Our teaching and quality-control laboratories grow cultures in glass screw-cap tubes, and breakage now costs more than the tubes do.
We need a clear, reusable, flat-standing screw-cap culture tube that works with the racks, caps and fillers already in use.

1. Volume is 500,000 tubes with caps a year. Aim for 0.40 euro or less per set, ex works.
2. It holds 24 mL of watery medium, with the surface in view while the cap is shut.
3. It fits racks with 20.5 mm holes at 25 mm pitch, with a capped tube in every hole. The steriliser basket allows 160 mm of height, including a loosened cap.
4. It stands unaided on a level bench, empty or full.
5. Tube and cap must each interchange with stock 20-415 ware: 19.7 mm over the neck thread, 17.6 mm at its root, 3.175 mm pitch, one right-hand start. The neck must stay narrower than its thread for 18.5 to 19.2 mm below the rim. Stock necks vary in bore.
6. A 12 mm filling nozzle enters the mouth.
7. It does not leak when inverted, or when incubated shut at 40 °C. Our cappers are set to 1.1 N m and can reach 1.36 N m.
8. A wet, gloved hand can open it, in three turns or fewer.
9. It survives at least five steam cycles at 121 °C for 15 minutes. A cap left a quarter turn loose must vent. Washing is with neutral detergent, and wiping with 70% ethanol.
10. Shut and filled, it survives a 1 m drop onto a hard floor.
11. Empty mass with cap is 20 g or less, because full trays are carried by hand.
12. The maker is a laboratory-ware firm with injection, extrusion and blow moulding, thermoforming, machining, printing and packing. Outside suppliers offer toolmaking, glass, rubber, metal parts and compounding.

The designer's answer:

**What the bench, rack and capper demand**

The hard cases are a 1 m drop, steam at 121 °C and a capper peak of 1.36 N m. The rack limits the diameter, the basket limits the height, and the 20-415 neck is narrower than a body that fills the rack hole. Most of the shape follows from that last point.

**From rack hole to liquid column**

1. **Body 20 mm across, wall 1.7 mm.** This leaves 0.5 mm of clearance in a 20.5 mm hole. The bore is 16.6 mm, or 216 mm² of area, so 24 mL stands about 111 mm deep and reaches about 113 mm above the bench. An 18 mm body with the same wall would need 143 mm of liquid. With neck and cap above that, it would pass the 160 mm limit.

2. **Shoulder from 118.5 mm, cap edge at 125 mm.** The liquid surface stays in the straight body, 12 mm below the shut cap. The rim is at 139.4 mm and the cap's top at 141.5 mm.

3. **Wall held at 1.7 mm by the mass limit.** A 2.2 mm wall adds 25 mm² of section over 115 mm of body. That is about 3.5 g of polycarbonate, which takes the set past 20 g.

**A clear plastic that survives steam**

4. **Tube in clear polycarbonate (PC).** Glass is clear and steams well, but it is what breaks now. Polystyrene and ordinary PET soften below 121 °C. Polypropylene takes the steam but is hazy in this wall. The price of PC is that steam and strong alkali craze it, so its life is limited to ten steam cycles.

5. **Cap in medical polypropylene (PP), coloured blue.** It is cheap, takes steam, and is soft enough to seal directly on a hard rim.

**A neck narrower than the body**

6. **Blow the tube.** Injection moulding on a straight core is the real alternative. That core must leave through the 14.8 mm neck, so the body wall becomes 2.6 mm. This adds about 6 g, and 24 mL then stands about 140 mm deep. Blowing lets one even wall follow the shoulder.

7. **Finish the neck by cutting.** The blown neck is nominally 14.2 mm inside. Boring it to 14.8 mm takes 0.3 mm a side, leaves 1.4 mm under the thread root and passes the 12 mm nozzle. Facing gives the seal a clean rim. A 0.5 mm lead-in leaves a flat 0.9 mm wide.

8. **Shoulder placed for stock caps.** It curves in over 5.5 mm and narrows to the thread's 19.7 mm at 18.9 mm below the rim, inside the 18.5 to 19.2 mm band.

9. **Pushed-up base.** A round bottom would not stand. The middle is raised 0.5 mm over an 11 mm circle, and the tube stands on a ring from 11 to 14 mm across. A relief 0.3 mm deep crosses that ring along the mould parting, so the pinch seam cannot rock the tube.

**Sealing on the rim, whatever the bore**

10. **A moulded ring on the cap's ceiling.** A separate liner adds a piece, an assembly step and a place for residue. A plug in the bore needs a known bore, and stock necks vary. A V-shaped ring needs only the rim. It is 16.7 mm across, the middle of the flat, and has a 0.3 mm land. The thread's 0.2 mm of side play still leaves the land on the flat.

11. **The ring is the only stop.** The ceiling stays 0.6 mm above the rim and the skirt stays clear of the shoulder, so torque alone sets the seal load. Assume a friction of 0.2:
    - Torque per newton of clamp is 3.175/2π + 0.2 × 9.3 + 0.2 × 8.35 ≈ 4.0 mm.
    - 1.1 N m gives about 270 N, and 1.36 N m about 335 N.
    - The land is π × 16.7 × 0.3 = 15.7 mm², so it carries 17 and 21 MPa. PP yields at about 30 MPa.
    - The rim's flat is 47 mm², so the narrowest neck section carries 335/47 ≈ 7 MPa in compression.

12. **Some spring in the cap.** The land beds by 0.04 mm, and the 1.5 mm panel and the skirt are meant to spring another 0.1 mm. At 40 °C, between the rim and mid-thread, the skirt outgrows the neck by about 4.9 mm × 20 K × 0.00008 = 0.008 mm, which is within the spring. The clamp load that the PP loses by creep is still to be worked out.

**Turning, venting and grip**

13. **Two and a half turns of thread.** The cap rises 7.9 mm and is free. The lead angle is about 3° against a friction angle of 11°, so the cap stays where it is turned. A quarter turn lifts it 0.79 mm. Less the 0.14 mm of bedding and spring, the ring can stand up to 0.65 mm off the rim, and steam passes along the thread. The thread's axial play lets the cap settle and narrow, or even close, that gap.

14. **Thread clearance.** The neck is tooled at 19.7 mm and the cap at 20.1 mm. Both are drawn as plain cylinders at the shared 19.9 mm, with pitch and extent given as thread data.

15. **Forty upright ribs, 0.2 mm high, above a plain band.** They give wet gloves a hold and lie along the mould's pull. The band is the widest point at 23.2 mm, which leaves 1.8 mm between caps at 25 mm pitch.

**Making the two pieces**

- **Tube:** blown in a two-part mould that forms the thread, then faced and bored. This asks for parting through the axis, a 3 mm heel radius, a gentle shoulder and the base relief.
- **Cap:** injection moulded on a core that unscrews, parted at the band's widest line and gated in the middle of the top. This asks for at least 1° of draft on the band and mouth, 1.5° on the skirt, and a thread that runs out into the ceiling.
- **Bought parts:** none.

**Putting them together**

1. Let both pieces finish shrinking.
2. Gauge the threads, blow out chips, and inspect rim and ring for flash and scratches.
3. Stand the tube upright and lower the cap along its axis. The skirt centres it before the threads meet.
4. Screw the cap down until the ring is tight on the rim.
5. Test samples for leaks and opening torque.

**Check against the brief**

1. Cost: not costed. Two pieces, no liner, and moulded threads serve it. Whether a set stays within 0.40 euro at 500,000 a year has to be worked out from material, cycle times, neck cutting and tooling.
2. 24 mL in view: met; the surface is 12 mm below the cap.
3. Racks and basket: met for upright tubes, whose caps keep 0.9 mm between them with both tubes and both caps slid together. Leaning tubes may touch at their caps, so a full rack is to be tested. Height is 142.3 mm with the cap a quarter turn loose.
4. Standing: met on a level bench. An empty tube tips at about 5° of lean, so the rack is its proper place.
5. 20-415 interchange: thread and shoulder are met in the tooled sizes; sealing with stock necks and caps is to be tested.
6. Nozzle: met, with a 14.8 mm bore.
7. Leaks: to be tested, inverted and at 40 °C. At the assumed friction, ring pressure stays under yield at 1.36 N m. A hard hand at 3 N m would put about 47 MPa on the ring and flatten it. This stays open: the cap needs a firm stop beside the ring, which isn't in the model yet.
8. Opening: 2.5 turns, met. Gloved grip is to be tested; a fresh closure at 1.1 N m needs about 0.8 N m to open, less once the plastics relax.
9. Steam and cleaning: five cycles to be tested. Neutral detergent suits both plastics; 70% ethanol wipes are to be tested for stress cracks in the PC, with the cap tight. Venting at a quarter turn isn't shown: the axial play must be worked out from both thread profiles and kept under 0.65 mm, then venting tested with the cap settled on its thread. Never steam it shut.
10. Drop: to be tested.
11. Mass: met, at about 18 g. The wall takes most of it.

One risk remains in the blown neck. The inner wall may follow the thread outward and leave too little under its root, so section a first-off neck before release. No pressure, vacuum or centrifuge rating is claimed.

design.py (build123d, millimetres) builds the pieces and their assembly, and ends with product, the parts list, where each made piece names the folder of its shop programs. Its other words: bodies: what moves as one, the first standing still; joints: a tree, each at 0 in the pose drawn; holds_by: the pair that keeps a setting, or hand, or load; stops: copies that meet at the end of a range; order: each copy with the way it comes from, and how far; show: about six seconds of the product at work; comes_out: pulls right out; tube: a soft hose that may be pinched shut; yearly: how many are made in a year; spec: the ratings, loads, sizes and flows of such a product; lead: screwed in along its way.

FILE: design.py
"""Flat-bottomed polycarbonate culture tube with a linerless polypropylene screw cap."""
from math import radians, tan

from build123d import *


# Tube
BODY_D = 20  # goes into racks for 20 mm tubes
SKIRT_Z = 125  # base to the cap's lower edge
WALL = 1.7
HEEL_R = 3
PUSH_UP_D = 11
PUSH_UP_H = 0.5
RELIEF_H = 0.3  # under the base, to keep its pinch seam off the bench
RELIEF_R = 6
SHOULDER_Z = 118.5
NECK_Z = 124
BLEND_R = 2  # shoulder into neck
BORE_D = 14.8  # straight through the neck
LEAD_IN = 0.5  # at the mouths of tube and cap

# Thread of neck and cap: 20-415 finish, one start, right hand, semi-buttress, 1.05 deep
NECK_THREAD_D = 19.7  # as the neck is tooled
CAP_THREAD_D = 20.1  # as the cap is tooled
THREAD_D = (NECK_THREAD_D + CAP_THREAD_D) / 2  # both are drawn at this size
ROOT_D = 17.6
PITCH = 3.175
TURNS = 2.5
LEAD_H = 0.9  # rim to the start of the thread

# Cap, outside
CAP_H = 16.5
BAND_D = 23.2
BAND_H = 3
EDGE = 0.3  # break of the band's lower edge
SKIRT_D = 22.6  # between the ribs, at the band
SKIRT_TAPER = 1.5
DRAFT = 1
TOP_R = 0.7
RIBS = 40
RIB_R = 0.55
RIB_H = 0.2
RIB_END_R = 0.5

# Cap, inside
PANEL = 1.5
RIM_DEPTH = 2.1  # top of the shut cap to the tube's rim
MOUTH_D = 20.5
CORNER_R = 0.8  # skirt into ceiling; it ends 0.2 under the rim, clear of any 20-415 neck thread

# Seal ring: a V on the ceiling that bears on the rim. It is the cap's only stop, so the torque sets its load: 17 MPa at 1.1 N m
RING_TIP = 0.3  # width of its land
RING_FLANK = 30
RING_ROOT_R = 0.25
SQUEEZE = 0.04  # its land beds so far on the rim
TAKE_UP = 0.1  # panel and skirt spring so much more, and keep it pressed in heat and cold

RIM_Z = CAP_H - RIM_DEPTH
CEILING_Z = CAP_H - PANEL
TUBE_H = SKIRT_Z + RIM_Z
THREAD_L = TURNS * PITCH
NECK_THREAD_Z = TUBE_H - LEAD_H - THREAD_L
CAP_THREAD_Z = NECK_THREAD_Z - SKIRT_Z
RING_D = (BORE_D + 2 * LEAD_IN + ROOT_D) / 2  # the middle of the rim's flat
ON_BASE = (Align.CENTER, Align.CENTER, Align.MIN)


def make_tube(thread_d=THREAD_D):
    body, neck = BODY_D / 2, ROOT_D / 2
    with BuildPart() as tube:
        # Pushed-up base, heel, body, shoulder and neck, in one wall
        with BuildSketch(Plane.XZ) as outline:
            with BuildLine():
                TangentArc((0, PUSH_UP_H), (PUSH_UP_D / 2, 0), tangent=(1, 0))
                FilletPolyline((PUSH_UP_D / 2, 0), (body, 0), (body, SHOULDER_Z), radius=HEEL_R)
                TangentArc((body, SHOULDER_Z), (neck, NECK_Z), tangent=(0, 1))
                Polyline((neck, NECK_Z), (neck, TUBE_H), (0, TUBE_H), (0, PUSH_UP_H))
            make_face()
            fillet(outline.vertices().sort_by_distance((neck, NECK_Z))[0], BLEND_R)
        revolve(axis=Axis.Z)
        offset(amount=-WALL, openings=tube.faces().sort_by(Axis.Z)[-1])
        # 20-415 neck thread
        with Locations((0, 0, NECK_THREAD_Z)):
            Cylinder(thread_d / 2, THREAD_L, align=ON_BASE)
        # Straight neck bore with its lead-in
        with Locations((0, 0, TUBE_H)):
            Hole(BORE_D / 2, TUBE_H - SHOULDER_Z)
        chamfer(tube.edges().group_by(Axis.Z)[-1].sort_by(SortBy.RADIUS)[0], LEAD_IN)
        # Relief across the standing ring, along the mould's parting
        with Locations((0, 0, RELIEF_H - RELIEF_R)):
            Cylinder(RELIEF_R, BODY_D, rotation=(0, 90, 0), mode=Mode.SUBTRACT)
    return tube.part


def make_cap(thread_d=THREAD_D):
    band, skirt, mouth, bore, ring = BAND_D / 2, SKIRT_D / 2, MOUTH_D / 2, thread_d / 2, RING_D / 2
    taper, draft = tan(radians(SKIRT_TAPER)), tan(radians(DRAFT))
    ledge, tip_z = band - skirt, RIM_Z - SQUEEZE
    tip = RING_TIP / 2
    root = tip + (CEILING_Z - tip_z) * tan(radians(RING_FLANK))

    # One grip rib: a round bead with a domed end, partly sunk in the skirt
    with BuildPart() as rib:
        with Locations(Location((skirt + RIB_H - RIB_R, 0, BAND_H), (0, -SKIRT_TAPER, 0))):
            Cylinder(RIB_R, CAP_H - BAND_H - TOP_R, rotation=(0, 0, 180), align=ON_BASE)
        fillet(rib.edges().sort_by(Axis.Z)[-1], RIB_END_R)

    with BuildPart() as cap:
        # Plain band, tapered skirt and flat top
        with BuildSketch(Plane.XZ) as outline:
            Polygon((0, 0), (band - EDGE, 0), (band, EDGE), (band - BAND_H * draft, BAND_H), (skirt - ledge * taper, BAND_H + ledge),
                    (skirt - (CAP_H - BAND_H) * taper, CAP_H), (0, CAP_H), align=None)
            fillet(outline.vertices().sort_by_distance((skirt, CAP_H))[0], TOP_R)
        revolve(axis=Axis.Z)
        with PolarLocations(0, RIBS):
            add(rib.part)
        # Lead-in, clear mouth, 20-415 thread that runs out into the ceiling, and seal ring
        with BuildSketch(Plane.XZ) as room:
            Polygon((0, 0), (mouth + LEAD_IN, 0), (mouth, LEAD_IN), (mouth - CAP_THREAD_Z * draft, CAP_THREAD_Z - LEAD_IN),
                    (bore, CAP_THREAD_Z), (bore, CEILING_Z), (ring + root, CEILING_Z), (ring + tip, tip_z),
                    (ring - tip, tip_z), (ring - root, CEILING_Z), (0, CEILING_Z), align=None)
            _, *ring_roots, corner = room.vertices().group_by(Axis.Y)[-1].sort_by(Axis.X)
            fillet(ring_roots, RING_ROOT_R)
            fillet(room.vertices().sort_by_distance(corner)[0], CORNER_R)
        revolve(axis=Axis.Z, mode=Mode.SUBTRACT)
    return cap.part


if __name__ == "__main__":
    tube, cap = make_tube(), make_cap()
    assembly = Compound(children=[
        Location((0, 0, 0)) * tube,  # Tube-1
        Location((0, 0, SKIRT_Z)) * cap,  # Cap-1
    ])

FREE_AT = 360 * TURNS  # the cap leaves its thread
TOUCH_AT = round(360 * (SQUEEZE + TAKE_UP) / PITCH)  # the ring meets the rim
VENT_AT = 90  # loose, for steaming
LIFT = 12  # straight up from the thread's end, until the skirt is well clear of the rim
CAP_GRIP = [SKIRT_D / 2, 0, SKIRT_Z + CAP_H / 2]  # on a rib
TUBE_GRIP = [BODY_D / 2, 0, 100]
PAIR = ["Cap-1", "Tube-1"]

product = {
    "name": "Screw-cap culture tube, 20 mm",
    "yearly": 500000,
    "pieces": {
        "Tube": {"folder": "tube", "material": "PC", "finish": "clear",
                 "threads": [{"male": True, "d": THREAD_D, "pitch": PITCH, "from": [0, 0, NECK_THREAD_Z], "to": [0, 0, TUBE_H - LEAD_H]}]},
        "Cap": {"folder": "cap", "material": "PP medical", "finish": "#24509c plastic",
                "threads": [{"male": False, "d": THREAD_D, "pitch": PITCH, "from": [0, 0, CAP_THREAD_Z], "to": [0, 0, CEILING_Z]}]},
    },
    "bodies": {"tube": ["Tube-1"], "cap": ["Cap-1"]},
    "joints": [{"name": "cap", "type": "screw", "on": "tube", "moves": "cap", "at": [0, 0, TUBE_H], "axis": [0, 0, 1],
                "pitch": PITCH, "range": [0, FREE_AT], "comes_out": True, "holds_by": PAIR}],
    "stops": [{"joint": "cap", "at": 0, "between": PAIR}],
    "order": [{"put": ["Tube-1"]}, {"put": ["Cap-1"], "path": [[0, 0, THREAD_L], [0, 0, LIFT]], "lead": PITCH, "at": [0, 0, TUBE_H]}],
    "show": [{"move": {"cap": VENT_AT}, "seconds": 1}, {"move": {"cap": FREE_AT}, "seconds": 2}, {"move": {"cap": 0}, "seconds": 3}],
    "spec": {
        "size": [BAND_D, BAND_D, SKIRT_Z + CAP_H],
        "grams": 18,
        "mates": [["Tube-1", "20-415 neck"], ["Cap-1", "20-415 cap"]],
        "wetted": ["Tube-1", "Cap-1"],
        "meets": ["water", "ethanol", "autoclave"],  # ethanol as a wipe; steam with the cap off or a quarter turn loose, ten times at most
        "range_c": [-125, 125],
        "loads": [{"joint": "cap", "newton_metres": 1.36}],
        "flows": [{"of": "water", "bar": 0, "in": [0, 0, 60], "out": [THREAD_D / 2, 0, SKIRT_Z + 1], "open": {"cap": VENT_AT}, "shut": {"cap": 0}}],
        "acts": [
            {"act": "lift", "mate": "tube rack", "grip": "Tube-1", "at": TUBE_GRIP, "by": [],
             "curve": [[0, 0.18], [80, 0.18]], "source": "worked"},
            {"act": "screw cap open", "joint": "cap", "from": 0, "to": FREE_AT, "grip": "Cap-1", "at": CAP_GRIP, "hold": "Tube-1", "by": [PAIR],
             "curve": [[0, 560], [TOUCH_AT, 5], [FREE_AT, 5]], "source": "general guide for 20 mm caps; the ring's travel worked"},
            {"act": "lift cap off", "mate": "20-415 neck", "grip": "Cap-1", "at": CAP_GRIP, "hold": "Tube-1", "by": [],
             "curve": [[0, 0.02], [LIFT, 0.02]], "source": "worked"},
            {"act": "screw cap close", "joint": "cap", "from": FREE_AT, "to": 0, "grip": "Cap-1", "at": CAP_GRIP, "hold": "Tube-1", "by": [PAIR],
             "curve": [[FREE_AT, 5], [TOUCH_AT, 5], [0, 1100]], "source": "general guide for 20 mm caps; the ring's travel worked"},
        ],
    },
}
